**Background**

Builders of standby generating sets need a control module for the cabinet door. It starts, watches and stops the engine. When the mains fails, it commands two outside contactors that move the load to the generator and back. Operators use it from the front; fitters wire it from behind.

**Goals**

- 10,000 modules a year, at a works cost of 80 euros or less, with at most 150,000 euros of tooling.
- Separate controls for start, stop, manual, auto, test, alarm mute, each contactor and five menu moves. Each gives a felt response below 4 N.
- A colour picture of at least 85 x 45 mm.
- One fitter can swap the module with hand tools without loosening a wire end.

**Constraints**

- Door opening 220 mm wide and 160 mm high, with corners from square to R5. The door is 1 to 3 mm thick and gets no other holes.
- The front covers at most 270 x 195 mm and stands out at most 12 mm. Module and connectors reach at most 40 mm behind the door's front face.
- Mass up to 0.9 kg; vibration up to 2 g.
- Supply from 12 or 24 V batteries, 9 to 30 V, at most 7 W. It must ride through a 50 ms loss during cranking.
- Sensing of mains and generator at 230/400 V, and of three 5 A current transformers. Outputs carry 5 A; wires are up to 2.5 mm².
- At least 6 mm between mains and low-voltage circuits.
- A USB type B socket, reached from behind.
- Front IP54, rear IP20, -20 to 60 °C. Case material to UL 94 V-0.
- The maker assembles and tests electronics in house. Regional suppliers offer machining, castings, sheet metal, springs, plastics, rubber, labels, printed circuits, finishing and catalogue components.

---

## What the door and the cabinet ask

The opening fixes the body, and the 40 mm depth must hold the electronics and their plugs. Without other holes in the door, the module has to clamp on the edge of its own opening.

Weight and vibration are small loads: 0.9 kg x 3 x 9.8 m/s² = 26 N. Sealing and clamping set the stresses. Below, x runs down the face, y to the right and z forward from the cover's back. The door's front face is at z = 34.5.

## Choices that set the layout

| Question | Choice | Alternative, and why it loses |
|---|---|---|
| Where do the plugs go? | On ledges above and below a narrower body | On a flat back with the same 28.5 mm for components, 17.5 mm plugs would reach 34.5 + 17.5 = 52 mm behind the door |
| What clamps the module? | Four clips hooked on from behind | Screws through the front need holes in the door |
| What seals the door? | A leaning rubber lip | A solid strip 3.4 mm wide and 765 mm long, squeezed 25% at about 3.5 MPa modulus, needs some 2,300 N |
| What are the keys? | Silicone mats over tact switches | Thirteen loose caps need thirteen separate seals |
| What is the case? | Two plastic mouldings | Die-cast aluminium has over twice the density, and needs an earth and finishing |

One board, 153 x 213 mm, carries keys and lamps in front and relays and terminals behind. A second board would add a connector and depth.

## Passing the opening, then holding on

The cover's largest outline is 158.6 x 218.6 mm with R4.8 corners, which leaves 0.7 mm a side. The bezel measures 175 x 240 mm and stands 10 mm proud.

Each clip enters the wide part of a keyhole and slides 2.2 mm back. Its 13 mm T-hook then lies behind the wall, and two toes in slots stop it turning. An M4 x 10 set screw bears on the door. It spans 6.1 mm from clip to door at 1 mm door thickness and 4.1 mm at 3 mm, with full thread in the clip both times.

Half a turn after the rim meets the door should give about 100 N a clip, an estimate to be tested. If the hook bears only at its tip, the neck's root sees 100 x 5.9 = 590 N mm. Its section modulus is 5 x 1.9² / 6 = 3.0 mm³, so the stress is about 195 MPa. That calls for steel rather than plastic; hardening adds reserve for a screw that is turned too far.

Two ribs under each hook lead the pull to a cover screw. If the cover pries about the foot of its screw shaft, the screw sees 100 x 21 / 5 = 420 N, with the lever taken out to the clip's set screw. Its 5.9 mm in the boss include a point of about 2.6 mm; the other 3.3 mm carry that at 420 / (π x 2.9 x 3.3) = 14 MPa. ABS isn't shown to hold such shear for years, so the joint needs a creep test at 60 °C. If it fails, the four bosses must be widened for metal inserts with machine screws.

## Keeping water out of the door and the keys

The gasket's channel is 1.1 mm wide and grips a 1.4 mm rib. Its lip hangs 1.5 mm past the door plane, so the closed rim lays it over by 25% of the gasket's 6 mm height. The rim sets this squeeze, not the fitter.

Behind the front, bezel collars press a bead on each mat by 0.8 mm. I estimate that board and bezel bow apart by up to 0.45 mm between screws, which leaves 0.35 mm of squeeze. Channels under the mats vent the keys into the case.

The face sheet has openings for keys and screen only. Eight lamps and three status fields shine through the unbroken film.

## Thirteen keys and one picture

A key moves 0.2 mm before it meets its switch and 0.3 mm with it. The switch takes 1.6 N; the silicone web adds to that. Keys have 0.3 mm play a side in the bezel. They stand 1.4 mm above the face sheet but 1.1 mm below the rim, which shields them from knocks.

The display's picture is 95 x 54 mm behind a 97 x 56 mm opening. Ribs locate the display, and two foam pads press it forward against a foam dust seal. A polyester film keeps the relays' pins off its metal back.

## Terminals, supply and heat

Six pluggable terminals at 5.08 mm pitch keep the wires in their plugs during a swap. The 15-pole voltage plug has room for an empty pole between each of eight conductors. The nearest pins of the contactor and data headers are 11.1 mm apart, face to face. Stops in the cover back the board when a plug is pulled.

A 1460 µF store at 22 V holds ½CV² = 0.35 J. With about 0.3 J usable, it lasts 0.3 / 5.5 = 55 ms at full power. If 1460 µF is nominal, the usual -20% leaves 44 ms, and the store must grow to about 2,000 µF.

The 5.5 W leave through 24 vent slots and the case. Over about 0.09 m² at 8 W/m²K, the case warms by some 8 K, so there is no fan.

## Materials and processes for 10,000 a year

| Piece | Material | Process, and what it asks |
|---|---|---|
| Bezel | ABS V0 | Injection moulding: 2.5 mm walls, 1.4 mm ribs, draft |
| Rear cover | ABS V0 | Injection moulding: 2 mm walls, a slide at each end for the clip seats |
| Face sheet | PC film | Printed, die cut: no bridge under 4.4 mm |
| Window, badge | Acrylic | Laser cut from stock sheet: through cuts only |
| Three key mats | Silicone, 40 Shore A | Compression moulded: 0.6 mm webs |
| Door gasket | EPDM, 60 Shore A | Compression moulded loop: no flash on the lip |
| Four clips | Steel C45 | Progressive die, tapped, hardened, tempered, black zinc: hole clear of the bends |
| Main board | FR4, four layers | Etched, placed, soldered |
| Dust seal, two display pads | Foam | Die cut |
| Insulating film, rear label, inspection sticker | PET | Die cut |

The cost aim keeps moulds for pieces that need a moulded shape; window and badge need no tool. It also gives board and cover one screw, 2.9 x 9.5 mm, fifteen in all. Display, switches, headers, plugs and screws are bought.

## Building it from both sides

1. Fit window and badge to the bezel, then the face sheet.
2. From behind, press on the gasket; lay in dust seal, mats and display, and stick the film on the display.
3. Lower the finished board over two pegs, its pads in place and the display's tail through its slot. Connect the tail and drive eleven screws.
4. Fit the cover with four screws, then the rear label.
5. Hook on the clips, fit their screws and the plugs, and add the inspection sticker. For mounting, take clips and plugs off and refit them behind the door.

## Check against the brief

| Target | Verdict |
|---|---|
| 10,000 a year | Met: 10,000 / 250 days = 40 a day, light work for moulds, dies and laser |
| Works cost, tooling | Not costed; served by stock sheet, one case screw and bought modules. Parts and tools must be priced against 80 and 150,000 euros before release |
| Separate controls | Met: 13 keys |
| Response below 4 N | To be tested; the switch alone takes 1.6 N |
| Picture | Met: 95 x 54 mm against 85 x 45 mm |
| Swap without loosening wires | Met, with the power off: six plugs and four clips come off |
| Opening, no other holes | Met: 0.7 mm a side |
| Door 1 to 3 mm | Met at both ends: at most 6.1 + 1.9 = 8 mm of the 10 mm screw is needed |
| Front size and projection | Met: 240 x 175 mm of 270 x 195 mm, 10 mm of 12 mm |
| Depth behind door face | Met with the terminal plugs: 34.5 mm of 40 mm. A service cable's USB plug has 22.5 mm, too little for most straight ones; the buyer must say whether it counts, and if so it must be angled |
| Mass | Estimated at 750 g; to be weighed |
| Vibration 2 g | To be tested; 26 N against about 400 N of clamping |
| Supply 9 to 30 V, 7 W | Designed for 8 to 35 V and 5.5 W; to be tested |
| 50 ms supply loss | Not shown: 55 ms estimated, 44 ms at -20%; enlarge the store, then test |
| Sensing, current inputs, outputs | Designed for 400 V and 5 A; to be tested. The terminals are rated 320 V, so 400 V relies on the empty poles between conductors |
| Wires to 2.5 mm² | Met: the plugs' entries, 3.5 x 3.8 mm, take the bare conductor of about 2.1 mm |
| 6 mm to low voltage | 11.1 mm between those header pins; tracks to be tested |
| USB from behind | Met: 15 x 14 mm opening in the cover |
| IP54 front, IP20 rear | To be tested |
| -20 to 60 °C | To be tested |
| V-0 case | The ABS is a V-0 grade; its card must show that at 1 mm, as in the window's frame, or the grade must change |

These weak spots stay open:

- Nothing stops a fitter from overtightening a clip, and ABS creeps under lasting load. The instruction is half a turn past contact; it needs a torque limit as well.
- Fitted plugs clear the opening's edge by only 0.3 mm, so they come off before the module does.
- At very low battery voltage the backlight is dimmed. Reading the picture at 9 V is to be tried.
- The clock cell is reached only with the cover off. We have to ask the buyer if that suits service.

design.py (build123d, millimetres) builds the pieces and their assembly, and ends with product, the parts list, where each made piece names the folder of its shop programs. Its other words: bodies: what moves as one, the first standing still; joins: how the copies of a body hold; joints: a tree, each at 0 in the pose drawn; after: joints that move first; holds_by: the pair that keeps a setting, or hand, or load; stops: copies that meet at the end of a range; followers: pushed along until they touch; cables: drawn only; order: each copy with the way it comes from, and how far; show: about six seconds of the product at work; comes_out: pulls right out; part_of: the larger machine; limbs: a latch, tab or flap that bends as part of its piece; yearly: how many are made in a year; spec: the ratings, loads, sizes and flows of such a product; tools: tool points with their payload; harnesses: wires and cables with their ends, holds and runs, cut to length.

FILE: design.py
"""+x runs down the face, +y to the face's right."""
from math import degrees, radians, tan

from build123d import *


# Levels above the back of the cover
DOOR_Z, FACE_Z, TOP_Z = 34.5, 42, 44.5
LEDGE_Z, BOARD_Z, SEAM_Z, PANEL_Z = 26.5, 30.5, 35, 39
BOARD_T, SHEET_T, BADGE_T, WINDOW_T, LABEL_T = 1.6, 0.5, 1.5, 2, 0.1
BOARD_TOP, BED_Z = BOARD_Z + BOARD_T, FACE_Z - SHEET_T
PLAY, RIB, RIB_DRAFT, CORNER_R = 0.3, 1.4, 0.6, 2

# Bezel
BEZEL, BEZEL_R, EDGE_R, BEZEL_WALL, DRAFT = (175, 240), 19, 5, 2.5, 3
HOLLOW_R, BRACE_Z, BRACE_PITCH, BRACES = 15, 34.5, 13, 3
FACE, FACE_R, BEVEL, BEVEL_R = (156, 200), 3, 30, 1.5
NOTCH_X, NOTCH_HALF, NOTCH_MOUTH, NOTCH_R = -68.5, 39.5, 44, 7
BADGE_X, BADGE_HALF, BADGE_Z = (-82, -72.8), (41.5, 37), 42.8
SCOOP_Y, SCOOP_HALF, SCOOP_FLARE, SCOOP_DEPTH, SCOOP_R, SCOOP_SLOPE, SCOOP_BLEND = 111.4, 55, 1.7, 1.2, 10, 62, 3
GROOVE_Y, GROOVE_PITCH, GROOVE_W, GROOVE_DEPTH = 112.8, 2.1, 1.1, 0.6
GROOVE_ENDS = [(34.5, 39, 54), (36.5, 41.5, 57), (38.5, 43.5, 60)]
SCREEN_AT, SCREEN, SCREEN_R, WINDOW_LAP = (-30, -14), (56, 97), 1, 3.5
WINDOW_TAPE, FRAME_T, FRAME_W = 0.2, 1, 5.5  # room for the window's tape, and the frame that it is taped on
WINDOW_Z = BED_Z - WINDOW_T - WINDOW_TAPE
FRAME_Z = WINDOW_Z - FRAME_T
STATUS_PITCH, STATUS_Y = 18.2, -83
STATUS_AT = [(SCREEN_AT[0] + k * STATUS_PITCH, STATUS_Y) for k in (-1, 0, 1)]
WELL, WELL_Z = (13.5, 13.5), 33  # light wells behind the status fields

# Keys and lamps
KEY_D, BREAKER_D, KEY_TOP, KEY_EDGE, STROKE = 15, 13.6, 43.4, 0.9, 0.3
KEY_ROWS, KEY_COLUMNS, BREAKER_ROWS, BREAKER_Y = (24.5, 54.5), (19.2, 49.2, 79.2), (29, 50.7), -48.6
NAV_AT, NAV_IN, NAV_OUT, NAV_ARC, NAV_GAP = (SCREEN_AT[0], 67.6), 12.5, 22, 15, 4.8
NAV_R = (NAV_IN + NAV_OUT) / 2
MAT_T, MAT_SQUEEZE, MAT_PLAY, MAT_VENT, WEB_Z, WEB_T, WEB_REACH = 3, 0.8, 0.1, (1, 0.4), 1.2, 0.6, 1.5
BEAD_W, BEAD_H = 0.7, 1  # the mats' sealing beads
KEY_HOLLOW, KEY_GAP, COLLAR_WALL, NAV_RINGS = 6.8, 0.2, 1, (10, 25)
COLLAR_Z = BOARD_TOP + MAT_T + BEAD_H - MAT_SQUEEZE
SWITCH, SWITCH_H, PLUNGER_D, PLUNGER_TOP = 6, 3.5, 3.5, 7  # 6 x 6 x 7 tact switch
MATS = {  # name: middle, size, corner radius
    "Command": ((sum(KEY_ROWS) / 2, KEY_COLUMNS[1]), (53, 86), 5),
    "Breaker": ((sum(BREAKER_ROWS) / 2, BREAKER_Y), (48, 36), 12),
    "Navigation": (NAV_AT, (61, 53), 3),
}
KEYS = {  # name: mat, diameter (0 for an arrow), x, y, turn
    "start": ("Command", KEY_D, KEY_ROWS[0], KEY_COLUMNS[2], 0),
    "stop": ("Command", KEY_D, KEY_ROWS[1], KEY_COLUMNS[2], 0),
    "manual": ("Command", KEY_D, KEY_ROWS[0], KEY_COLUMNS[1], 0),
    "auto": ("Command", KEY_D, KEY_ROWS[1], KEY_COLUMNS[1], 0),
    "test": ("Command", KEY_D, KEY_ROWS[0], KEY_COLUMNS[0], 0),
    "mute": ("Command", KEY_D, KEY_ROWS[1], KEY_COLUMNS[0], 0),
    "generator": ("Breaker", BREAKER_D, BREAKER_ROWS[0], BREAKER_Y, 0),
    "mains": ("Breaker", BREAKER_D, BREAKER_ROWS[1], BREAKER_Y, 0),
    "confirm": ("Navigation", KEY_D, *NAV_AT, 0),
    "down": ("Navigation", 0, NAV_AT[0] + NAV_R, NAV_AT[1], 0),
    "right": ("Navigation", 0, NAV_AT[0], NAV_AT[1] + NAV_R, 90),
    "up": ("Navigation", 0, NAV_AT[0] - NAV_R, NAV_AT[1], 180),
    "left": ("Navigation", 0, NAV_AT[0], NAV_AT[1] - NAV_R, 270),
}
LAMP_D, LAMP_OFFSET, MIMIC_ROWS, MIMIC_Y = 2.4, (-6.5, -9.5), (19.3, 60.4), -67.3
LAMP_AT = [(KEYS[k][2] + LAMP_OFFSET[0], KEYS[k][3] + LAMP_OFFSET[1]) for k in ("test", "manual", "auto", "stop")]
LAMP_AT += [(x, y) for x in MIMIC_ROWS for y in (BREAKER_Y, MIMIC_Y)]

# Rear cover
BACK, BACK_R, BACK_EDGE = (130, 214.6), 1.5, 0.8
TRAY, TRAY_R, COVER_WALL = (158.6, 218.6), 4.8, 2  # passes a door cutout of 160 x 220, its corners square or up to R5
BAYS = [(-1, 60, 9.3, 15), (1, 50, 17, 5)]  # end, width, depth, slope
BAY_Y = 84
PANELS = [(-1, 45.7, 28.5), (1, 44.5, 33)]  # sunk panels in the ends: end, x, width
PANEL_LOW, PANEL_H, PANEL_R, PANEL_DEPTH = 8.5, 15, 3, 0.4
SLOT, SLOT_PITCH, SLOT_Z = (3, 6), 19, 16.5  # for the clips' toes; their upper ends, and those on the right
STICKER_D, STICKER_X, STICKER_Z = 12, -22, 19.5
VENT, VENT_X, VENT_PITCH, VENTS = (14, 2), 50, 6, 12
VENT_Y, LABEL, LABEL_DEPTH = -50, (70, 150), 0.3
USB_AT, USB_HOLE = (0, 96), (15, 14)  # USB type B

# Fastening
CLIP_X, CLIP_Y, CLIP_Z, COVER_SCREW_Y, PEG_X = PANELS[0][1], 113, 25.5, 97, 20
CLIP_AT = [(sx * CLIP_X, sy * CLIP_Y) for sx in (1, -1) for sy in (1, -1)]
COVER_SCREWS = [(sx * CLIP_X, sy * COVER_SCREW_Y) for sx in (-1, 1) for sy in (-1, 1)]
BOARD_SCREWS = [(39.5, 7.5), (39.5, 34), (39.5, 64), (40, -36), (40, -61), (11, 4), (-7, 46), (-6, 85), (-55, 46), (-60, -74), (0, -73)]
PEGS, PEG_D, PEG_TIP, PEG_SLOT = [(PEG_X, COVER_SCREW_Y), (PEG_X, -COVER_SCREW_Y)], 2.9, 4, 4.5
STOP_IN, STOP_W, TIE_PITCH = 5, 3, 8
BOSS_D, PILOT_D, PILOT_DEPTH, SCREW_HOLE, SHAFT_D, SHAFT_WALL = 6, 2.3, 8.4, 3.2, 7, 1.5
CLIP_T, CLIP_BEND, CLIP_R, CLIP_IN, CLIP_OUT, CLIP_NOSE, CLIP_NOSE_W = 1.9, 2.9, 0.5, 3.5, 1.5, 4.5, 5
HOOK_NECK, HOOK_W, HOOK_L, TOE_H, TOE_L, HEEL = 5, 13, 3, 3, 4, 3
JACK_D, JACK_L, JACK_PITCH, JACK_TURNS, JACK_FREE, DOOR_T = 4, 10, 0.7, 12, 6, 1
CLIP_LIFT = CLIP_T + PLAY
GASKET, GASKET_R, GASKET_W, GASKET_H, GASKET_Z, GASKET_FLOOR, GASKET_GRIP = (164.6, 224.6), 8, 3.4, 3, 36, 1, 0.3
LIP_W, LIP_H, LIP_LEAN = 1.1, 3, 35

# Display and board
DISPLAY, DISPLAY_T, DISPLAY_Z, DISPLAY_AT = (67.2, 105.5), 3, 35, (SCREEN_AT[0] + 2.5, SCREEN_AT[1])
FOAM_T, FOAM_W, PAD, PAD_T, PAD_X, PAD_PITCH = 0.5, 3, (20, 25), 4, -21, 72
NEST_Z, NEST_LEAD, INSULATOR, INSULATOR_T, INSULATOR_AT = 33.5, 0.7, (29, 62), 0.25, (-46.5, 7.6)
BOARD, BOARD_R, TAIL_SLOT = (153, 213), 3, (4, 14)
TAIL_SLOT_AT, TAIL_SOCKET = (11, SCREEN_AT[1]), (-10, SCREEN_AT[1])

# Pluggable terminals, 5.08 pitch with 1 mm square pins
PITCH, PIN_X, PIN, PIN_HOLE = 5.08, 71.5, 1, 1.4
HEADER_IN, HEADER_OUT, HEADER_H, NOSE_W, NOSE_L, CATCH = 3.8, 4.8, 12, 5.4, 8, 0.6
PLUG_IN, PLUG_OUT, PLUG_H, ENTRY, ENTRY_Z = 4.3, 8.2, 17.5, (3.5, 3.8), 7.5
TERMINALS = {  # name: side, y, poles
    "Current": (1, -82, 4), "Data": (1, -49.5, 5), "Contactor": (1, -12, 7), "Voltage": (1, 51.7, 15),
    "Engine": (-1, 8.8, 11), "Sensor": (-1, 70.8, 8),
}
ON_BASE = (Align.CENTER, Align.CENTER, Align.MIN)
HANGING = (Align.CENTER, Align.CENTER, Align.MAX)
UPRIGHT = (Align.CENTER, Align.MIN)


def level(z):
    return Plane.XY.offset(z)


def grown(size, by):
    return size[0] + 2 * by, size[1] + 2 * by


def face_outline(grow=0.0):
    """The face, notched round the badge."""
    top = -FACE[0] / 2
    with BuildSketch() as face:
        RectangleRounded(*FACE, FACE_R)
        Polygon((top, -NOTCH_MOUTH), (NOTCH_X, -NOTCH_HALF), (NOTCH_X, NOTCH_HALF), (top, NOTCH_MOUTH), align=None, mode=Mode.SUBTRACT)
        fillet(face.vertices().filter_by_position(Axis.X, NOTCH_X - 1, NOTCH_X + 1), NOTCH_R)
        fillet([v for v in face.vertices() if abs(abs(v.Y) - NOTCH_MOUTH) < 0.01], FACE_R)
        if grow:
            offset(amount=grow)
    return face.sketch


def badge_outline(grow=0.0):
    (x0, x1), (y0, y1) = BADGE_X, BADGE_HALF
    with BuildSketch() as badge:
        Polygon((x0, -y0), (x1, -y1), (x1, y1), (x0, y0), align=None)
        fillet(badge.vertices().group_by(Axis.X)[-1], 5)
        fillet(badge.vertices().group_by(Axis.X)[0], 2)
        if grow:
            offset(amount=grow)
    return badge.sketch


def scoop_outline(grow=0.0):
    run = 14
    near, far = SCOOP_HALF + grow, SCOOP_HALF + grow + run * SCOOP_FLARE
    with BuildSketch() as scoop:
        with Locations((0, SCOOP_Y - grow)):
            Polygon((-near, 0), (near, 0), (far, run), (-far, run), align=None)
        fillet(scoop.vertices().group_by(Axis.Y)[0], SCOOP_R)
    return scoop.sketch


def key_outline(d, grow=0.0):
    """A key's hole about its switch: round of diameter d, or an arrow's sector for d = 0."""
    with BuildSketch() as key:
        if d:
            Circle(d / 2 + grow)
        else:
            with Locations((NAV_OUT - NAV_ARC - NAV_R, 0)):
                Circle(NAV_ARC + grow)
            with Locations(((NAV_GAP / 2 - grow) * 2 ** 0.5 - NAV_R, 0)):
                Rectangle(2 * NAV_OUT, 2 * NAV_OUT, rotation=-45, align=Align.MIN, mode=Mode.INTERSECT)
            with Locations((-NAV_R, 0)):
                Circle(NAV_IN - grow, mode=Mode.SUBTRACT)
            fillet([v for v in key.vertices() if abs(v.Y) > 1], 1.3 + grow)
    return key.sketch


def key_holes(grow=0.0, mats=MATS):
    with BuildSketch() as holes:
        for mat, d, x, y, turn in KEYS.values():
            if mat in mats:
                add(key_outline(d, grow).moved(Location((x, y), turn)))
    return holes.sketch


def web_outline(mat, grow=0.0):
    """The thin webs round a mat's keys, which keep clear of the light wells."""
    with BuildSketch() as webs:
        add(key_holes(WEB_REACH + grow, [mat]))
        with Locations(LAMP_AT):
            Circle(LAMP_D / 2 + COLLAR_WALL - grow, mode=Mode.SUBTRACT)
    return webs.sketch


def seal_line(mat, width):
    """A closed band round each key of a mat, along the middle of the bezel's collars."""
    with BuildSketch() as band:
        if mat == "Navigation":
            with Locations(NAV_AT):
                for r in reversed(NAV_RINGS):
                    Circle(r + width / 2)
                    Circle(r - width / 2, mode=Mode.SUBTRACT)
                with PolarLocations(sum(NAV_RINGS) / 2, 4, 45):
                    Rectangle(NAV_RINGS[1] - NAV_RINGS[0], width)
        else:
            add(web_outline(mat, (COLLAR_WALL + width) / 2))
            add(web_outline(mat, (COLLAR_WALL - width) / 2), mode=Mode.SUBTRACT)
    return band.sketch


def bezel_hollow():
    """The room behind the bezel's even wall."""
    with BuildPart() as hollow:
        with BuildSketch(level(DOOR_Z)):
            RectangleRounded(*grown(BEZEL, -BEZEL_WALL), HOLLOW_R)
        extrude(amount=TOP_Z - BEZEL_WALL - DOOR_Z, taper=DRAFT)
        fillet(hollow.edges().group_by(Axis.Z)[-1], EDGE_R - BEZEL_WALL)
        with BuildSketch(level(PANEL_Z)):
            add(face_outline(1.2))
        extrude(amount=TOP_Z - PANEL_Z, taper=-BEVEL, mode=Mode.SUBTRACT)
        with BuildSketch(level(TOP_Z - SCOOP_DEPTH - BEZEL_WALL)):
            add(scoop_outline(1.5))
            mirror(about=Plane.XZ)
            with Locations((BADGE_X[0], 0)):
                Rectangle(26, 2 * NOTCH_MOUTH)
        extrude(amount=BEZEL_WALL, mode=Mode.SUBTRACT)
    return hollow.part


def make_bezel():
    root = TOP_Z - BEZEL_WALL + 0.2
    with BuildPart() as gasket_rib:
        rib_z = GASKET_Z + GASKET_FLOOR
        for side, mode in ((1, Mode.ADD), (-1, Mode.SUBTRACT)):
            with BuildSketch(level(rib_z)):
                RectangleRounded(*grown(GASKET, side * RIB / 2), GASKET_R + side * RIB / 2)
            extrude(amount=root - rib_z, taper=-side * RIB_DRAFT, mode=mode)
        chamfer(gasket_rib.edges().group_by(Axis.Z)[0], GASKET_GRIP)
    with BuildPart() as ribs:  # a ring carries the board's edge and locates the cover; braces spread the clips' pull
        for inset, side, mode in ((0, 1, Mode.ADD), (RIB, -1, Mode.SUBTRACT)):
            with BuildSketch(level(BOARD_TOP)):
                RectangleRounded(*grown(BOARD, 0.5 - inset), BOARD_R - inset)
            extrude(amount=root - BOARD_TOP, taper=-side * RIB_DRAFT, mode=mode)
        with BuildSketch(level(BRACE_Z)):
            with GridLocations(0, 2 * COVER_SCREW_Y, 1, 2):
                Rectangle(BOARD[0], RIB)
        extrude(amount=root - BRACE_Z, taper=-RIB_DRAFT)
        for z, reach in ((BRACE_Z, BOARD[1] / 2), (GASKET_Z + GASKET_H, BEZEL[1] / 2 - BEZEL_WALL)):
            with BuildSketch(level(z)):
                with GridLocations(2 * CLIP_X, COVER_SCREW_Y + reach, 2, 2), GridLocations(BRACE_PITCH, 0, BRACES, 1):
                    Rectangle(RIB, reach - COVER_SCREW_Y)
            extrude(amount=root - z, taper=-RIB_DRAFT)
        extrude(face_outline(1).moved(Pos(Z=BED_Z - 1)), TOP_Z - BED_Z, mode=Mode.SUBTRACT)
    with BuildPart() as scoop:
        extrude(scoop_outline().moved(Pos(Z=TOP_Z - SCOOP_DEPTH)), 2 * SCOOP_DEPTH, taper=-SCOOP_SLOPE)
        fillet(scoop.edges().group_by(Axis.Z)[0], SCOOP_BLEND)
    with BuildPart() as bezel:
        with BuildSketch(level(DOOR_Z)):
            RectangleRounded(*BEZEL, BEZEL_R)
        extrude(amount=TOP_Z - DOOR_Z, taper=DRAFT)
        fillet(bezel.edges().group_by(Axis.Z)[-1], EDGE_R)
        # bevelled recess for the face sheet
        face = face_outline().moved(Pos(Z=FACE_Z))
        extrude(face, TOP_Z - FACE_Z + 1, taper=-BEVEL, mode=Mode.SUBTRACT)
        fillet(bezel.faces().sort_by(Axis.Z)[-1].inner_wires()[0].edges(), BEVEL_R)
        extrude(face, -SHEET_T, mode=Mode.SUBTRACT)
        # grooved scoops along the short sides
        with PolarLocations(0, 2):
            add(scoop.part, mode=Mode.SUBTRACT)
        with BuildSketch(level(TOP_Z - SCOOP_DEPTH - GROOVE_DEPTH)):
            for k, (half, start, end) in enumerate(GROOVE_ENDS):
                across = 2 * (GROOVE_Y + k * GROOVE_PITCH)
                with GridLocations(0, across, 1, 2):
                    SlotOverall(2 * half, GROOVE_W)
                with GridLocations(start + end, across, 2, 2):
                    SlotOverall(end - start, GROOVE_W)
        extrude(amount=SCOOP_DEPTH + GROOVE_DEPTH, mode=Mode.SUBTRACT)
        extrude(badge_outline().moved(Pos(Z=BADGE_Z)), TOP_Z - BADGE_Z, mode=Mode.SUBTRACT)
        add(bezel_hollow(), mode=Mode.SUBTRACT)
        add([gasket_rib.part, ribs.part])
        # screw bosses, and two pegs that lead the board in
        with BuildSketch(level(BOARD_TOP)):
            with Locations(BOARD_SCREWS + COVER_SCREWS):
                Circle(BOSS_D / 2)
        extrude(amount=PANEL_Z + 0.5 - BOARD_TOP, taper=-RIB_DRAFT)
        with Locations([(x, y, BOARD_TOP) for x, y in BOARD_SCREWS + COVER_SCREWS]):
            Cylinder(PILOT_D / 2, PILOT_DEPTH, align=ON_BASE, mode=Mode.SUBTRACT)
        with BuildSketch(level(BOARD_Z)) as pegs:
            with Locations(PEGS):
                Circle(PEG_D / 2)
        extrude(amount=PANEL_Z + 0.5 - BOARD_Z, taper=-RIB_DRAFT)
        extrude(pegs.sketch, -PEG_TIP, taper=10)
        # the window's frame, and ribs with a lead-in that the display is laid between
        with BuildSketch(level(FRAME_Z)):
            with Locations(SCREEN_AT):
                RectangleRounded(*grown(SCREEN, FRAME_W), CORNER_R)
        extrude(amount=FRAME_T)
        with BuildSketch(level(NEST_Z)):
            with Locations(DISPLAY_AT):
                with GridLocations(DISPLAY[0] + 2 * PLAY + RIB, 80, 2, 2):
                    Rectangle(RIB, 14)
                with GridLocations(0, DISPLAY[1] + 2 * PLAY + RIB, 1, 2):
                    Rectangle(24, RIB)
        extrude(amount=PANEL_Z + 0.5 - NEST_Z, taper=-RIB_DRAFT)
        with BuildSketch(level(NEST_Z)):
            with Locations(DISPLAY_AT):
                Rectangle(*grown(DISPLAY, PLAY + NEST_LEAD))
        extrude(amount=DISPLAY_Z - NEST_Z, taper=BEVEL, mode=Mode.SUBTRACT)
        # a closed collar round each key seals on its mat
        for grow, side, mode in ((COLLAR_WALL, 1, Mode.ADD), (0, -1, Mode.SUBTRACT)):
            with BuildSketch(level(COLLAR_Z)):
                add(key_holes(WEB_REACH + grow, ("Command", "Breaker")))
            extrude(amount=PANEL_Z - COLLAR_Z, taper=-side * RIB_DRAFT, mode=mode)
        with BuildSketch(level(COLLAR_Z)):
            add(seal_line("Navigation", COLLAR_WALL))
        extrude(amount=PANEL_Z + 0.5 - COLLAR_Z, taper=-RIB_DRAFT)
        # light wells, which the face sheet closes
        for wall, top, side, mode in ((COLLAR_WALL, PANEL_Z, 1, Mode.ADD), (0, FACE_Z, -1, Mode.SUBTRACT)):
            with BuildSketch(level(WELL_Z)):
                with Locations(STATUS_AT):
                    RectangleRounded(*grown(WELL, wall), CORNER_R + wall)
            extrude(amount=top - WELL_Z, taper=-side * RIB_DRAFT, mode=mode)
            with BuildSketch(level(COLLAR_Z)):
                with Locations(LAMP_AT):
                    Circle(LAMP_D / 2 + wall)
            extrude(amount=top - COLLAR_Z, taper=-side * RIB_DRAFT, mode=mode)
        # openings for keys and screen, and the window's pocket
        extrude(key_holes().moved(Pos(Z=PANEL_Z)), BEZEL_WALL, mode=Mode.SUBTRACT)
        for z, lap, radius in ((FRAME_Z, 0, SCREEN_R), (WINDOW_Z, WINDOW_LAP + PLAY, CORNER_R)):
            with BuildSketch(level(z)):
                with Locations(SCREEN_AT):
                    RectangleRounded(*grown(SCREEN, lap), radius)
            extrude(amount=BED_Z - z, mode=Mode.SUBTRACT)
    return bezel.part


def make_face_sheet():
    """Clear film, printed from behind. It is unbroken over the lamps, which shine through translucent fields of the print."""
    with BuildPart() as sheet:
        with BuildSketch():
            add(face_outline(-PLAY))
            add(key_holes(0.2), mode=Mode.SUBTRACT)
            with Locations(SCREEN_AT):
                RectangleRounded(*SCREEN, SCREEN_R, mode=Mode.SUBTRACT)
        extrude(amount=SHEET_T)
    return sheet.part


def plate(size, radius, thickness):
    with BuildPart() as flat:
        with BuildSketch():
            RectangleRounded(*size, radius)
        extrude(amount=thickness)
    return flat.part


def make_window():
    return plate(grown(SCREEN, WINDOW_LAP), CORNER_R, WINDOW_T)


def make_insulator():  # keeps the relays' pins off the display's metal back
    return plate(INSULATOR, SCREEN_R, INSULATOR_T)


def make_display_pad():
    return plate(PAD, CORNER_R, PAD_T)


def make_rear_label():
    return plate(LABEL, CORNER_R, LABEL_T)


def make_badge():
    with BuildPart() as badge:
        extrude(badge_outline(-PLAY), BADGE_T)
    return badge.part


def make_sticker():
    with BuildPart() as sticker:
        Cylinder(STICKER_D / 2, LABEL_T, align=ON_BASE)
    return sticker.part


def make_dust_seal():
    with BuildPart() as seal:
        with BuildSketch():
            RectangleRounded(*grown(SCREEN, FOAM_W), CORNER_R)
            RectangleRounded(*SCREEN, SCREEN_R, mode=Mode.SUBTRACT)
        extrude(amount=FOAM_T)
    return seal.part


def key_mat(name):
    """Hollow keys on thin webs in one base, 40 Shore A. The screw bosses locate it, and the bezel's collars press on a soft bead
    round each key, which stays tight where board and bezel bow apart."""
    middle, size, radius = MATS[name]
    foot = Plane((-middle[0], -middle[1], 0))
    switches = [(x, y) for mat, _, x, y, _ in KEYS.values() if mat == name]
    with BuildPart() as mat:
        with BuildSketch(foot):  # base
            with Locations(middle):
                RectangleRounded(*size, radius)
            with Locations(BOARD_SCREWS):
                Circle(BOSS_D / 2 + MAT_PLAY, mode=Mode.SUBTRACT)
            with Locations(LAMP_AT):
                Circle(LAMP_D / 2, mode=Mode.SUBTRACT)
        extrude(amount=MAT_T)
        with BuildSketch(foot) as webs:
            add(web_outline(name))
        extrude(amount=MAT_T, mode=Mode.SUBTRACT)
        extrude(webs.sketch.moved(Pos(Z=WEB_Z)), WEB_T)
        with BuildSketch(foot.offset(MAT_T)):  # sealing beads
            add(seal_line(name, BEAD_W))
        extrude(amount=BEAD_H)
        with BuildSketch(foot.offset(WEB_Z)):
            add(key_holes(-PLAY, [name]))
        extrude(amount=KEY_TOP - BOARD_TOP - WEB_Z)
        fillet(mat.edges().group_by(Axis.Z)[-1], KEY_EDGE)
        with BuildSketch(foot):  # room for the switches
            with Locations(switches):
                RectangleRounded(KEY_HOLLOW, KEY_HOLLOW, 0.5)
        extrude(amount=PLUNGER_TOP + KEY_GAP, mode=Mode.SUBTRACT)
        with BuildSketch(foot):  # channels let the air under the keys into the case
            with Locations(sorted({(middle[0], y) for _, y in switches})):
                Rectangle(size[0], MAT_VENT[0])
        extrude(amount=MAT_VENT[1], mode=Mode.SUBTRACT)
    return mat.part


def make_command_mat():
    return key_mat("Command")


def make_breaker_mat():
    return key_mat("Breaker")


def make_navigation_mat():
    return key_mat("Navigation")


def gasket_band(width):
    with BuildSketch() as band:
        RectangleRounded(*grown(GASKET, width / 2), GASKET_R + width / 2)
        RectangleRounded(*grown(GASKET, -width / 2), GASKET_R - width / 2, mode=Mode.SUBTRACT)
    return band.sketch


def gasket_groove():
    with BuildPart() as groove:
        extrude(gasket_band(RIB - GASKET_GRIP).moved(Pos(Z=GASKET_FLOOR)), GASKET_H - GASKET_FLOOR)
    return groove.part


def make_gasket():  # 60 Shore A; its channel grips the bezel's rib, and the door lays its lip over by a quarter of the whole height
    with BuildPart() as gasket:
        for across, mode in ((LIP_W - GASKET_W / 2, Mode.ADD), (-GASKET_W / 2, Mode.SUBTRACT)):
            with BuildSketch():
                RectangleRounded(*grown(GASKET, across), GASKET_R + across)
            extrude(amount=-LIP_H, taper=-LIP_LEAN, mode=mode)
        extrude(gasket_band(GASKET_W), GASKET_H)
        add(gasket_groove(), mode=Mode.SUBTRACT)
    return gasket.part


def cover_body(wall=0.0):
    """The cover's outside, or with a wall the room in it."""
    lean = tan(radians(DRAFT))
    with BuildPart() as body:
        with BuildSketch(level(wall)):
            RectangleRounded(*grown(BACK, -wall + wall * lean), BACK_R - wall / 4)
        extrude(amount=LEDGE_Z, taper=-DRAFT)
        fillet(body.edges().group_by(Axis.Z)[0], BACK_EDGE)
        with BuildSketch(level(SEAM_Z)):
            RectangleRounded(*grown(TRAY, -wall), TRAY_R - wall)
        extrude(amount=LEDGE_Z + wall - SEAM_Z, taper=1)
        for end, width, depth, slope in BAYS:
            with BuildPart(mode=Mode.SUBTRACT) as bay:
                with BuildSketch():
                    with Locations((0, end * (BAY_Y + 20))):
                        RectangleRounded(*grown((width, 40), wall), 5 + wall)
                extrude(amount=depth + wall, taper=slope)
                fillet(bay.edges().group_by(Axis.Z)[-1], 1.5 + wall)
        # screw shafts
        with BuildSketch(level(BOARD_Z - COVER_WALL + wall)):
            with Locations(COVER_SCREWS):
                Circle(SHAFT_D / 2 + (SHAFT_WALL if wall else 0))
        extrude(amount=-BOARD_Z, taper=-1, mode=Mode.SUBTRACT)
        if wall:  # two ribs under each clip's hook tie the end wall to the shaft
            with BuildSketch(level(CLIP_Z)):
                with GridLocations(2 * CLIP_X, COVER_SCREW_Y + CLIP_Y, 2, 2), GridLocations(TIE_PITCH, 0, 2, 1):
                    Rectangle(RIB, CLIP_Y - COVER_SCREW_Y)
            extrude(amount=-CLIP_Z, taper=-RIB_DRAFT, mode=Mode.SUBTRACT)
    return body.part


def end_wall(end):
    """The plane of the cover's left (-1) or right (1) end, facing out, its y rising from the floor."""
    return Plane((0, end * BACK[1] / 2, 0), (-end, 0, 0), (0, end, -tan(radians(DRAFT))))


def terminal_at(name, z=0.0):
    side, y, _ = TERMINALS[name]
    return Location((side * PIN_X, y, z), 90 - 90 * side)


def clip_at(x, y):
    return Location((x, y, CLIP_Z), 0 if y > 0 else 180)


def make_cover():
    outside, room = cover_body(), cover_body(COVER_WALL)
    with BuildPart() as cover:
        add(outside)
        add(room, mode=Mode.SUBTRACT)
        # stops that back the board when a plug is pulled
        with BuildSketch(level(BOARD_Z - 0.1)):
            for name, (_, _, poles) in TERMINALS.items():
                with Locations(terminal_at(name) * Pos(-STOP_IN, 0)), GridLocations(0, (poles - 3) * PITCH, 1, 2):
                    Rectangle(RIB, STOP_W)
        extrude(amount=-COVER_WALL, taper=-1)
        # openings for screws, USB and air
        with BuildSketch():
            with Locations(COVER_SCREWS):
                Circle(SCREW_HOLE / 2)
            with Locations(USB_AT):
                RectangleRounded(*USB_HOLE, 1)
            with Locations((0, VENT_Y)), GridLocations(2 * VENT_X, VENT_PITCH, 2, VENTS):
                SlotOverall(*VENT)
        extrude(amount=SEAM_Z, mode=Mode.SUBTRACT)
        # openings for the headers
        with BuildSketch(level(LEDGE_Z)):
            for name, (_, _, poles) in TERMINALS.items():
                with Locations(terminal_at(name) * Pos((HEADER_OUT - HEADER_IN) / 2, 0)):
                    Rectangle(*grown((HEADER_IN + HEADER_OUT, poles * PITCH + 2), PLAY))
        extrude(amount=SEAM_Z - LEDGE_Z, mode=Mode.SUBTRACT)
        with BuildSketch():
            RectangleRounded(*grown(LABEL, 0.5), 2.5)
        extrude(amount=LABEL_DEPTH, mode=Mode.SUBTRACT)
        for end, x, width in PANELS:
            with BuildSketch(end_wall(end)):
                with Locations((0, PANEL_LOW + PANEL_H / 2)), GridLocations(2 * x, 0, 2, 1):
                    RectangleRounded(width, PANEL_H, PANEL_R)
            extrude(amount=PANEL_DEPTH, dir=(0, end, 0), both=True, mode=Mode.SUBTRACT)
        # each clip's seat: two slots for its toes, and above them a keyhole for its hook
        for end in (-1, 1):
            with BuildSketch(Plane.XZ.offset(-end * TRAY[1] / 2)):
                with GridLocations(2 * CLIP_X, 0, 2, 1):
                    with Locations((-SLOT_PITCH / 2, SLOT_Z), (SLOT_PITCH / 2, SLOT_Z)):
                        Rectangle(*SLOT, align=UPRIGHT)
                    with Locations((0, CLIP_Z)):
                        Rectangle(HOOK_NECK + 2 * CLIP_R, CLIP_T, align=UPRIGHT)
                    with Locations((0, CLIP_Z + CLIP_T)):
                        Rectangle(HOOK_W + 2 * CLIP_R, CLIP_LIFT, align=UPRIGHT)
            extrude(amount=end * 2 * COVER_WALL, mode=Mode.SUBTRACT)
    return cover.part


def clip_outlines():
    """About the screw, with +y away from the case: half the bridge (x, y) from hook to nose, and a leg (y, z) below its bend."""
    def wall(z, depth):
        return BACK[1] / 2 + (CLIP_Z + z) * tan(radians(DRAFT)) - depth - CLIP_Y

    hook, toe = wall(0, COVER_WALL), SLOT_Z + CLIP_R - CLIP_Z
    heel, seat = SLOT_Z - HEEL - CLIP_Z, PANEL_DEPTH - PLAY / 2
    inner = [(HOOK_W / 2, hook - HOOK_L), (HOOK_W / 2, hook), (HOOK_NECK / 2, hook), (HOOK_NECK / 2, -CLIP_IN)]
    outer = [(CLIP_NOSE_W, CLIP_OUT), (CLIP_NOSE_W / 2, CLIP_NOSE)]
    leg = [(-CLIP_IN, toe + TOE_H), (-CLIP_IN - TOE_L, toe + TOE_H), (-CLIP_IN - TOE_L, toe), (wall(toe, seat), toe),
           (wall(heel, seat), heel), (wall(heel, seat) + HEEL, heel), (CLIP_OUT, -CLIP_BEND - 1)]
    return inner, leg, outer


def make_clip():
    """Hooked on once the case is through the door. Its screw bears square on the door and draws the T-shaped hook to the end of its keyhole;
    the heels lean on the case, and the toes in their slots keep it from turning"""
    inner, leg, outer = clip_outlines()
    half, depth = (SLOT_PITCH + CLIP_T) / 2, CLIP_Z - SLOT_Z + HEEL
    with BuildPart() as clip:
        with BuildSketch(Plane.XZ):
            with Locations((0, -depth)):
                RectangleRounded(2 * half, 2 * (depth + CLIP_T), CLIP_BEND + CLIP_T)
                RectangleRounded(2 * (half - CLIP_T), 2 * depth, CLIP_BEND, mode=Mode.SUBTRACT)
        extrude(amount=CLIP_IN + TOE_L, both=True)
        with BuildSketch(Plane.YZ) as side:
            Polygon((-CLIP_IN, CLIP_T), *leg, (CLIP_OUT, CLIP_T), align=None)
            fillet([v for v in side.vertices() if v.Y < 0], CLIP_R)
        extrude(amount=half, both=True, mode=Mode.INTERSECT)
        with BuildSketch() as plan:
            flat = half - CLIP_T - CLIP_BEND
            right = [*inner, (flat, -CLIP_IN), (flat, CLIP_OUT), *outer]
            Polygon(*right, *[(-x, y) for x, y in reversed(right)], align=None)
            fillet([v for v in plan.vertices() if abs(abs(v.X) - flat) > 0.01], CLIP_R)
        extrude(amount=CLIP_T)
        Hole(JACK_D / 2)
    return clip.part


def make_board():  # relay side up; it is turned over in the case
    with BuildPart() as board:
        with BuildSketch(Plane((0, 0, BOARD_T), (1, 0, 0), (0, 0, -1))):
            RectangleRounded(*BOARD, BOARD_R)
            with Locations(BOARD_SCREWS + COVER_SCREWS + PEGS[:1]):
                Circle(SCREW_HOLE / 2, mode=Mode.SUBTRACT)
            with Locations(PEGS[1]):
                SlotOverall(PEG_SLOT, SCREW_HOLE, rotation=90, mode=Mode.SUBTRACT)
            with Locations(TAIL_SLOT_AT):
                RectangleRounded(*TAIL_SLOT, 1, mode=Mode.SUBTRACT)
            for side, y, poles in TERMINALS.values():
                with Locations((side * PIN_X, y)), GridLocations(0, PITCH, 1, poles):
                    Circle(PIN_HOLE / 2, mode=Mode.SUBTRACT)
        extrude(amount=BOARD_T)
    return board.part


def make_header(poles):
    """An upright shrouded header, its mouth at z = 0 and its catch toward +x."""
    with BuildPart() as header:
        with BuildSketch(Plane.XZ):
            wall = HEADER_OUT - CATCH
            Polygon((-HEADER_IN, 0), (wall, 0), (HEADER_OUT, 1.2), (HEADER_OUT, 2), (wall, 2), (wall, HEADER_H), (-HEADER_IN, HEADER_H), align=None)
        extrude(amount=poles * PITCH / 2 + 1, both=True)
        Box(NOSE_W + 0.2, poles * PITCH + 0.2, NOSE_L + 0.5, align=ON_BASE, mode=Mode.SUBTRACT)
        with BuildSketch(level(1.5)):
            with GridLocations(0, PITCH, 1, poles):
                RectangleRounded(PIN, PIN, 0.1)
        extrude(amount=HEADER_H + 2)
    return header.part


def make_plug(poles):
    """A screw plug: wires enter from +x, the screws are turned from behind."""
    with BuildPart() as plug:
        with BuildSketch(Plane.XZ):
            Polygon((-PLUG_IN, 0), (-PLUG_IN, 4 - PLUG_H), (1 - PLUG_IN, -PLUG_H), (PLUG_OUT - 1.2, -PLUG_H), (PLUG_OUT - 1.2, 2 - PLUG_H),
                    (PLUG_OUT, 4.5 - PLUG_H), (PLUG_OUT, -4), (PLUG_OUT - 3, 0), align=None)
        extrude(amount=poles * PITCH / 2, both=True)
        Box(NOSE_W, poles * PITCH, NOSE_L, align=ON_BASE)
        with GridLocations(0, PITCH, 1, poles):
            Box(PIN, PIN, NOSE_L, align=ON_BASE, mode=Mode.SUBTRACT)
            with Locations((PLUG_OUT, 0, ENTRY_Z - PLUG_H)):
                Box(14, *ENTRY, mode=Mode.SUBTRACT)
            with Locations((PLUG_OUT, 0, -3)):
                Box(4, 2.2, 5.5, mode=Mode.SUBTRACT)
            with Locations((2, 0, -PLUG_H)):
                Cylinder(1.9, 4, mode=Mode.SUBTRACT)
                Box(3.4, 0.7, 5.6, mode=Mode.SUBTRACT)
        # two latches
        latch_y = (poles / 2 - 1) * PITCH
        with BuildSketch(Plane.XZ.offset(latch_y), Plane.XZ.offset(-latch_y)):
            arm = HEADER_OUT + 0.1
            Polygon((arm, -5), (PLUG_OUT, -5), (PLUG_OUT, -1), (arm + 1.2, 4), (arm, 4), (arm - CATCH, 2.1), (arm, 2.1), align=None)
        extrude(amount=1, both=True)
    return plug.part


def make_display():
    return plate(DISPLAY, 0.5, DISPLAY_T)


def make_switch():
    with BuildPart() as switch:
        Box(SWITCH, SWITCH, SWITCH_H, align=ON_BASE)
        with Locations((0, 0, SWITCH_H / 2 - STROKE)):
            Cylinder(PLUNGER_D / 2 + 0.05, SWITCH_H, align=ON_BASE, mode=Mode.SUBTRACT)
    return switch.part


def make_plunger():
    with BuildPart() as plunger:
        with Locations((0, 0, SWITCH_H / 2)):
            Cylinder(PLUNGER_D / 2, PLUNGER_TOP - SWITCH_H / 2, align=ON_BASE)
    return plunger.part


def make_screw(d, length, head_d, head_h):
    with BuildPart() as screw:
        Cylinder(head_d / 2, head_h, align=ON_BASE)
        fillet(screw.edges().sort_by(Axis.Z)[-1], head_h / 2)
        Cylinder(d / 2, length, align=HANGING)
        with BuildSketch(level(head_h)):
            Rectangle(d, d / 4)
            Rectangle(d / 4, d)
        extrude(amount=-head_h / 2, mode=Mode.SUBTRACT)
    return screw.part


def make_clip_screw():
    with BuildPart() as screw:
        Cylinder(JACK_D / 2, JACK_L, align=HANGING)
        chamfer(screw.edges().sort_by(Axis.Z)[0], JACK_PITCH)
        with BuildSketch():
            RegularPolygon(JACK_D / 4, 6, major_radius=False)
        extrude(amount=-JACK_D / 2, mode=Mode.SUBTRACT)
    return screw.part


if __name__ == "__main__":
    switch, plunger, pad = make_switch(), make_plunger(), make_display_pad()
    clip, clip_screw, screw = make_clip(), make_clip_screw(), make_screw(2.9, 9.5, 5.5, 2.4)
    key_at = [Location((x, y, BOARD_TOP), turn) for *_, x, y, turn in KEYS.values()]
    headers = {name: terminal_at(name, BOARD_Z - HEADER_H) * make_header(poles) for name, (_, _, poles) in TERMINALS.items()}
    plugs = {name: terminal_at(name, BOARD_Z - HEADER_H) * make_plug(poles) for name, (_, _, poles) in TERMINALS.items()}
    over = Rot(180, 0, 0)
    assembly = Compound(children=[
        Location() * make_bezel(),  # Bezel-1
        Location() * make_cover(),  # Rear cover-1
        Pos(Z=BED_Z) * make_face_sheet(),  # Face sheet-1
        Pos(Z=BADGE_Z) * make_badge(),  # Badge-1
        Pos(*SCREEN_AT, WINDOW_Z) * make_window(),  # Window-1
        Pos(*SCREEN_AT, FRAME_Z - FOAM_T) * make_dust_seal(),  # Dust seal-1
        Pos(*DISPLAY_AT, DISPLAY_Z) * make_display(),  # Display-1
        Pos(*INSULATOR_AT, DISPLAY_Z - INSULATOR_T) * make_insulator(),  # Insulating film-1
        *[Pos(PAD_X, DISPLAY_AT[1] + k * PAD_PITCH / 2, BOARD_TOP) * pad for k in (-1, 1)],  # Display pad
        Pos(Z=BOARD_TOP) * over * make_board(),  # Main board-1
        *[at * switch for at in key_at],  # Tact switch
        *[at * plunger for at in key_at],  # Switch plunger
        Pos(*MATS["Command"][0], BOARD_TOP) * make_command_mat(),  # Command key mat-1
        Pos(*MATS["Breaker"][0], BOARD_TOP) * make_breaker_mat(),  # Breaker key mat-1
        Pos(*MATS["Navigation"][0], BOARD_TOP) * make_navigation_mat(),  # Navigation key mat-1
        headers["Current"],  # Current header-1
        headers["Data"],  # Data header-1
        headers["Contactor"],  # Contactor header-1
        headers["Voltage"],  # Voltage header-1
        headers["Engine"],  # Engine header-1
        headers["Sensor"],  # Sensor header-1
        plugs["Current"],  # Current plug-1
        plugs["Data"],  # Data plug-1
        plugs["Contactor"],  # Contactor plug-1
        plugs["Voltage"],  # Voltage plug-1
        plugs["Engine"],  # Engine plug-1
        plugs["Sensor"],  # Sensor plug-1
        *[Pos(*at, BOARD_Z) * over * screw for at in BOARD_SCREWS],  # Board screw
        *[Pos(*at, BOARD_Z - COVER_WALL) * over * screw for at in COVER_SCREWS],  # Cover screw
        *[clip_at(*at) * clip for at in CLIP_AT],  # Fixing clip
        *[Pos(*at, DOOR_Z - DOOR_T - JACK_L) * over * clip_screw for at in CLIP_AT],  # Clip screw
        Pos(Z=GASKET_Z) * make_gasket(),  # Door gasket-1
        Pos(Z=LABEL_DEPTH - LABEL_T) * make_rear_label(),  # Rear label-1
        end_wall(-1).location * Pos(STICKER_X, STICKER_Z) * make_sticker(),  # Inspection sticker-1
    ])


def made(folder, material, finish):
    return {"folder": folder, "material": material, "finish": finish}


def copies(name, places):
    return [f"{name}-{k + 1}" for k in range(len(places))]


def front(*names):
    return {"put": list(names), "from": [0, 0, 1], "travel": 40}


def behind(*names):
    return {"put": list(names), "from": [0, 0, -1], "travel": 50}


def key_limb(name):
    mat, d, x, y, turn = KEYS[name]
    box = key_outline(d, MAT_PLAY - PLAY).moved(Pos(*MATS[mat][0]).inverse() * Location((x, y), turn)).bounding_box()
    return {"name": f"{name} key", "of": f"{mat} key mat-1", "box": [[box.min.X, box.min.Y, -MAT_PLAY], [box.max.X, box.max.Y, TOP_Z - BOARD_TOP]],
            "at": [x - KEY_ARC, y, BOARD_TOP + WEB_Z + WEB_T / 2], "axis": [0, 1, 0], "range": [0, KEY_SWING]}


def press(name):
    return [{"move": {f"{name} key": KEY_SWING}, "seconds": 0.4}, {"move": {f"{name} key": 0}, "seconds": 0.3}]


KEY_ARC = 30
KEY_SWING = degrees((KEY_GAP + STROKE) / KEY_ARC)
TACT = {"bought": "tact switch 6 x 6 x 7 SMD, 1.6 N, 12 V 50 mA, spring return", "finish": "black plastic", "material": "PA6", "grams": 0.2}
product = {
    "name": "Genset AMF controller module",
    "yearly": 10000,
    "part_of": "generating set's control cabinet",
    "spec": {
        # the supply is 8 to 35 V DC; volts, amps and hz are the sensing inputs', and ka holds behind the cabinet's fuses
        "size": [*BEZEL, TOP_Z], "grams": 750, "volts": 400, "amps": 5, "hz": 50, "ka": 1, "bil_kv": 4,
        "watts": 5.5, "watts_lost": 5.5, "cooling": "AN", "ip": 54,  # the front's, in a door; the vented rear is IP20
        "mates": [["Rear cover-1", "door opening 220 x 160"], ["Main board-1", "USB-B"],
                  *[[f"{name} header-1", "pluggable 5.08"] for name in TERMINALS]],
        "swap": {"pull": [0, 0, 1], "grip": "Bezel-1", "release": "screw 1", "live": False, "tools": True},  # all four clips and six plugs are freed
    },
    "pieces": {
        "Bezel": made("bezel", "ABS V0", "#2c2d30 plastic"),
        "Rear cover": made("cover", "ABS V0", "#1c1d1e plastic"),
        "Face sheet": made("face_sheet", "PC", "#566b69 plastic"),
        "Badge": made("badge", "acrylic", "#222326 plastic"),
        "Window": made("window", "acrylic", "clear"),
        "Dust seal": made("dust_seal", "foam", "black foam"),
        "Display pad": made("display_pad", "foam", "black foam"),
        "Insulating film": made("insulator", "PET", "white plastic"),
        "Main board": made("board", "FR4", "green"),
        "Command key mat": made("command_mat", "silicone", "#eceef2 plastic"),
        "Breaker key mat": made("breaker_mat", "silicone", "#22b455 plastic"),
        "Navigation key mat": made("navigation_mat", "silicone", "#506562 plastic"),
        "Fixing clip": made("clip", "steel C45", "blackened steel"),  # zinc with a black passivation
        "Door gasket": made("gasket", "rubber EPDM", "black rubber"),
        "Rear label": made("rear_label", "PET", "#d8dadc plastic"),
        "Inspection sticker": made("sticker", "PET", "white plastic"),
        "Display": {"bought": "TFT display module 4.3 inch 480 x 272, 8-bit bus, 20-way flex tail, backlight 5 V 0.8 W", "finish": "#77787a plastic", "material": "glass", "grams": 48},
        "Tact switch": TACT,
        "Switch plunger": TACT,
        **{f"{name} {part}": {"bought": f"pluggable terminal {part} 5.08, {poles} poles, 320 V 12 A", "finish": "#3f9f4c plastic", "material": "PA6", "grams": poles * grams}
           for name, (_, _, poles) in TERMINALS.items() for part, grams in (("header", 0.5), ("plug", 2))},
        "Board screw": {"bought": "TAPPING 2.9x9.5"},
        "Cover screw": {"bought": "TAPPING 2.9x9.5"},
        "Clip screw": {"bought": f"ISO4026 M{JACK_D}x{JACK_L}"},  # with a locking patch; half a turn after the rim meets the door gives about 100 N
    },
    "bodies": {
        "case": ["Bezel-1"],
        **{f"{name} plunger": [f"Switch plunger-{k}"] for k, name in enumerate(KEYS, 1)},
        **{f"fixing clip-{k}": [f"Fixing clip-{k}"] for k in range(1, len(CLIP_AT) + 1)},
        **{f"clip screw-{k}": [f"Clip screw-{k}"] for k in range(1, len(CLIP_AT) + 1)},
    },
    "joins": [
        *[[copy, "Bezel-1", "glue"] for copy in ("Face sheet-1", "Badge-1", "Window-1", "Dust seal-1")],
        ["Door gasket-1", "Bezel-1", "press"],
        ["Insulating film-1", "Display-1", "glue"],
        *[[f"Display pad-{k}", "Main board-1", "glue"] for k in (1, 2)],
        *[[copy, "Main board-1", "solder"] for copy in copies("Tact switch", KEYS) + [f"{name} header-1" for name in TERMINALS]],
        *[[f"{name} plug-1", f"{name} header-1", "snap"] for name in TERMINALS],
        *[[copy, "Rear cover-1", "glue"] for copy in ("Rear label-1", "Inspection sticker-1")],
    ],
    "joints": [
        *[{"name": name, "type": "slide", "on": "case", "moves": f"{name} plunger", "at": [x, y, PANEL_Z], "axis": [0, 0, -1], "range": [0, STROKE]}
          for name, (*_, x, y, _) in KEYS.items()],
        *[{"name": f"clip {k}", "type": "slide", "on": "case", "moves": f"fixing clip-{k}", "at": [x, y, CLIP_Z], "axis": [0, 0, 1],
           "range": [0, CLIP_LIFT], "after": {f"screw {k}": 360 * JACK_FREE}, "holds_by": [f"Fixing clip-{k}", "Rear cover-1"]}
          for k, (x, y) in enumerate(CLIP_AT, 1)],
        *[{"name": f"screw {k}", "type": "screw", "on": f"fixing clip-{k}", "moves": f"clip screw-{k}", "at": [x, y, CLIP_Z], "axis": [0, 0, -1],
           "pitch": JACK_PITCH, "range": [0, 360 * JACK_TURNS], "comes_out": True} for k, (x, y) in enumerate(CLIP_AT, 1)],
    ],
    "limbs": [key_limb(name) for name in KEYS],
    "followers": [{"joint": name, "between": [f"Switch plunger-{k}", f"{name} key"], "toward": -1} for k, name in enumerate(KEYS, 1)],
    "stops": [*[{"joint": name, "at": STROKE, "between": [f"Switch plunger-{k}", f"Tact switch-{k}"]} for k, name in enumerate(KEYS, 1)],
              *[{"joint": f"clip {k}", "at": at, "between": [f"Fixing clip-{k}", "Rear cover-1"]} for k in range(1, len(CLIP_AT) + 1) for at in (0, CLIP_LIFT)]],
    "harnesses": [{
        "name": "Display tail", "after": "@electronics",
        "ends": {"display": {"on": "Display-1", "by": "lead", "at": [DISPLAY_AT[0] + DISPLAY[0] / 2, DISPLAY_AT[1], DISPLAY_Z + 0.5], "out": [1, 0, 0], "row": [0, 1, 0]},
                 "board": {"board": "Main board-1", "ref": "J8"}},
        "runs": [["display", 30, [*TAIL_SLOT_AT, BOARD_Z], "board"]],
        "cables": [{"kind": "FFC 20-way 0.5 pitch", "from": "display", "to": "board", "amps": 0.2}],
    }],
    "order": [
        {"put": ["Bezel-1"]},
        front("Window-1", "Badge-1"),
        front("Face sheet-1"),
        behind("Door gasket-1", "Dust seal-1", *[f"{name} key mat-1" for name in MATS]),
        behind("Display-1"),
        behind("Insulating film-1"),
        {"group": "electronics", "steps": [
            {"put": ["Main board-1"]},
            *[front(f"Tact switch-{k}", f"Switch plunger-{k}") for k in range(1, len(KEYS) + 1)],
            behind(*[f"{name} header-1" for name in TERMINALS]),
            front("Display pad-1", "Display pad-2"),
        ]},
        behind("@electronics"),
        behind(*copies("Board screw", BOARD_SCREWS)),
        behind("Rear cover-1"),
        behind("Rear label-1", *copies("Cover screw", COVER_SCREWS)),
        *[{"put": [f"Fixing clip-{k}"], "path": [[0, 0, CLIP_LIFT - PLAY / 2], [0, 20 * y / CLIP_Y, 0]]} for k, (_, y) in enumerate(CLIP_AT, 1)],
        behind(*copies("Clip screw", CLIP_AT)),
        behind(*[f"{name} plug-1" for name in TERMINALS]),
        {"put": ["Inspection sticker-1"], "from": [0, -1, 0], "travel": 20},
    ],
    "show": [{"light": True, "seconds": 1}, *press("manual"), *press("start"), *press("generator"), *press("down"), *press("mains"), *press("stop"), *press("auto")],
}
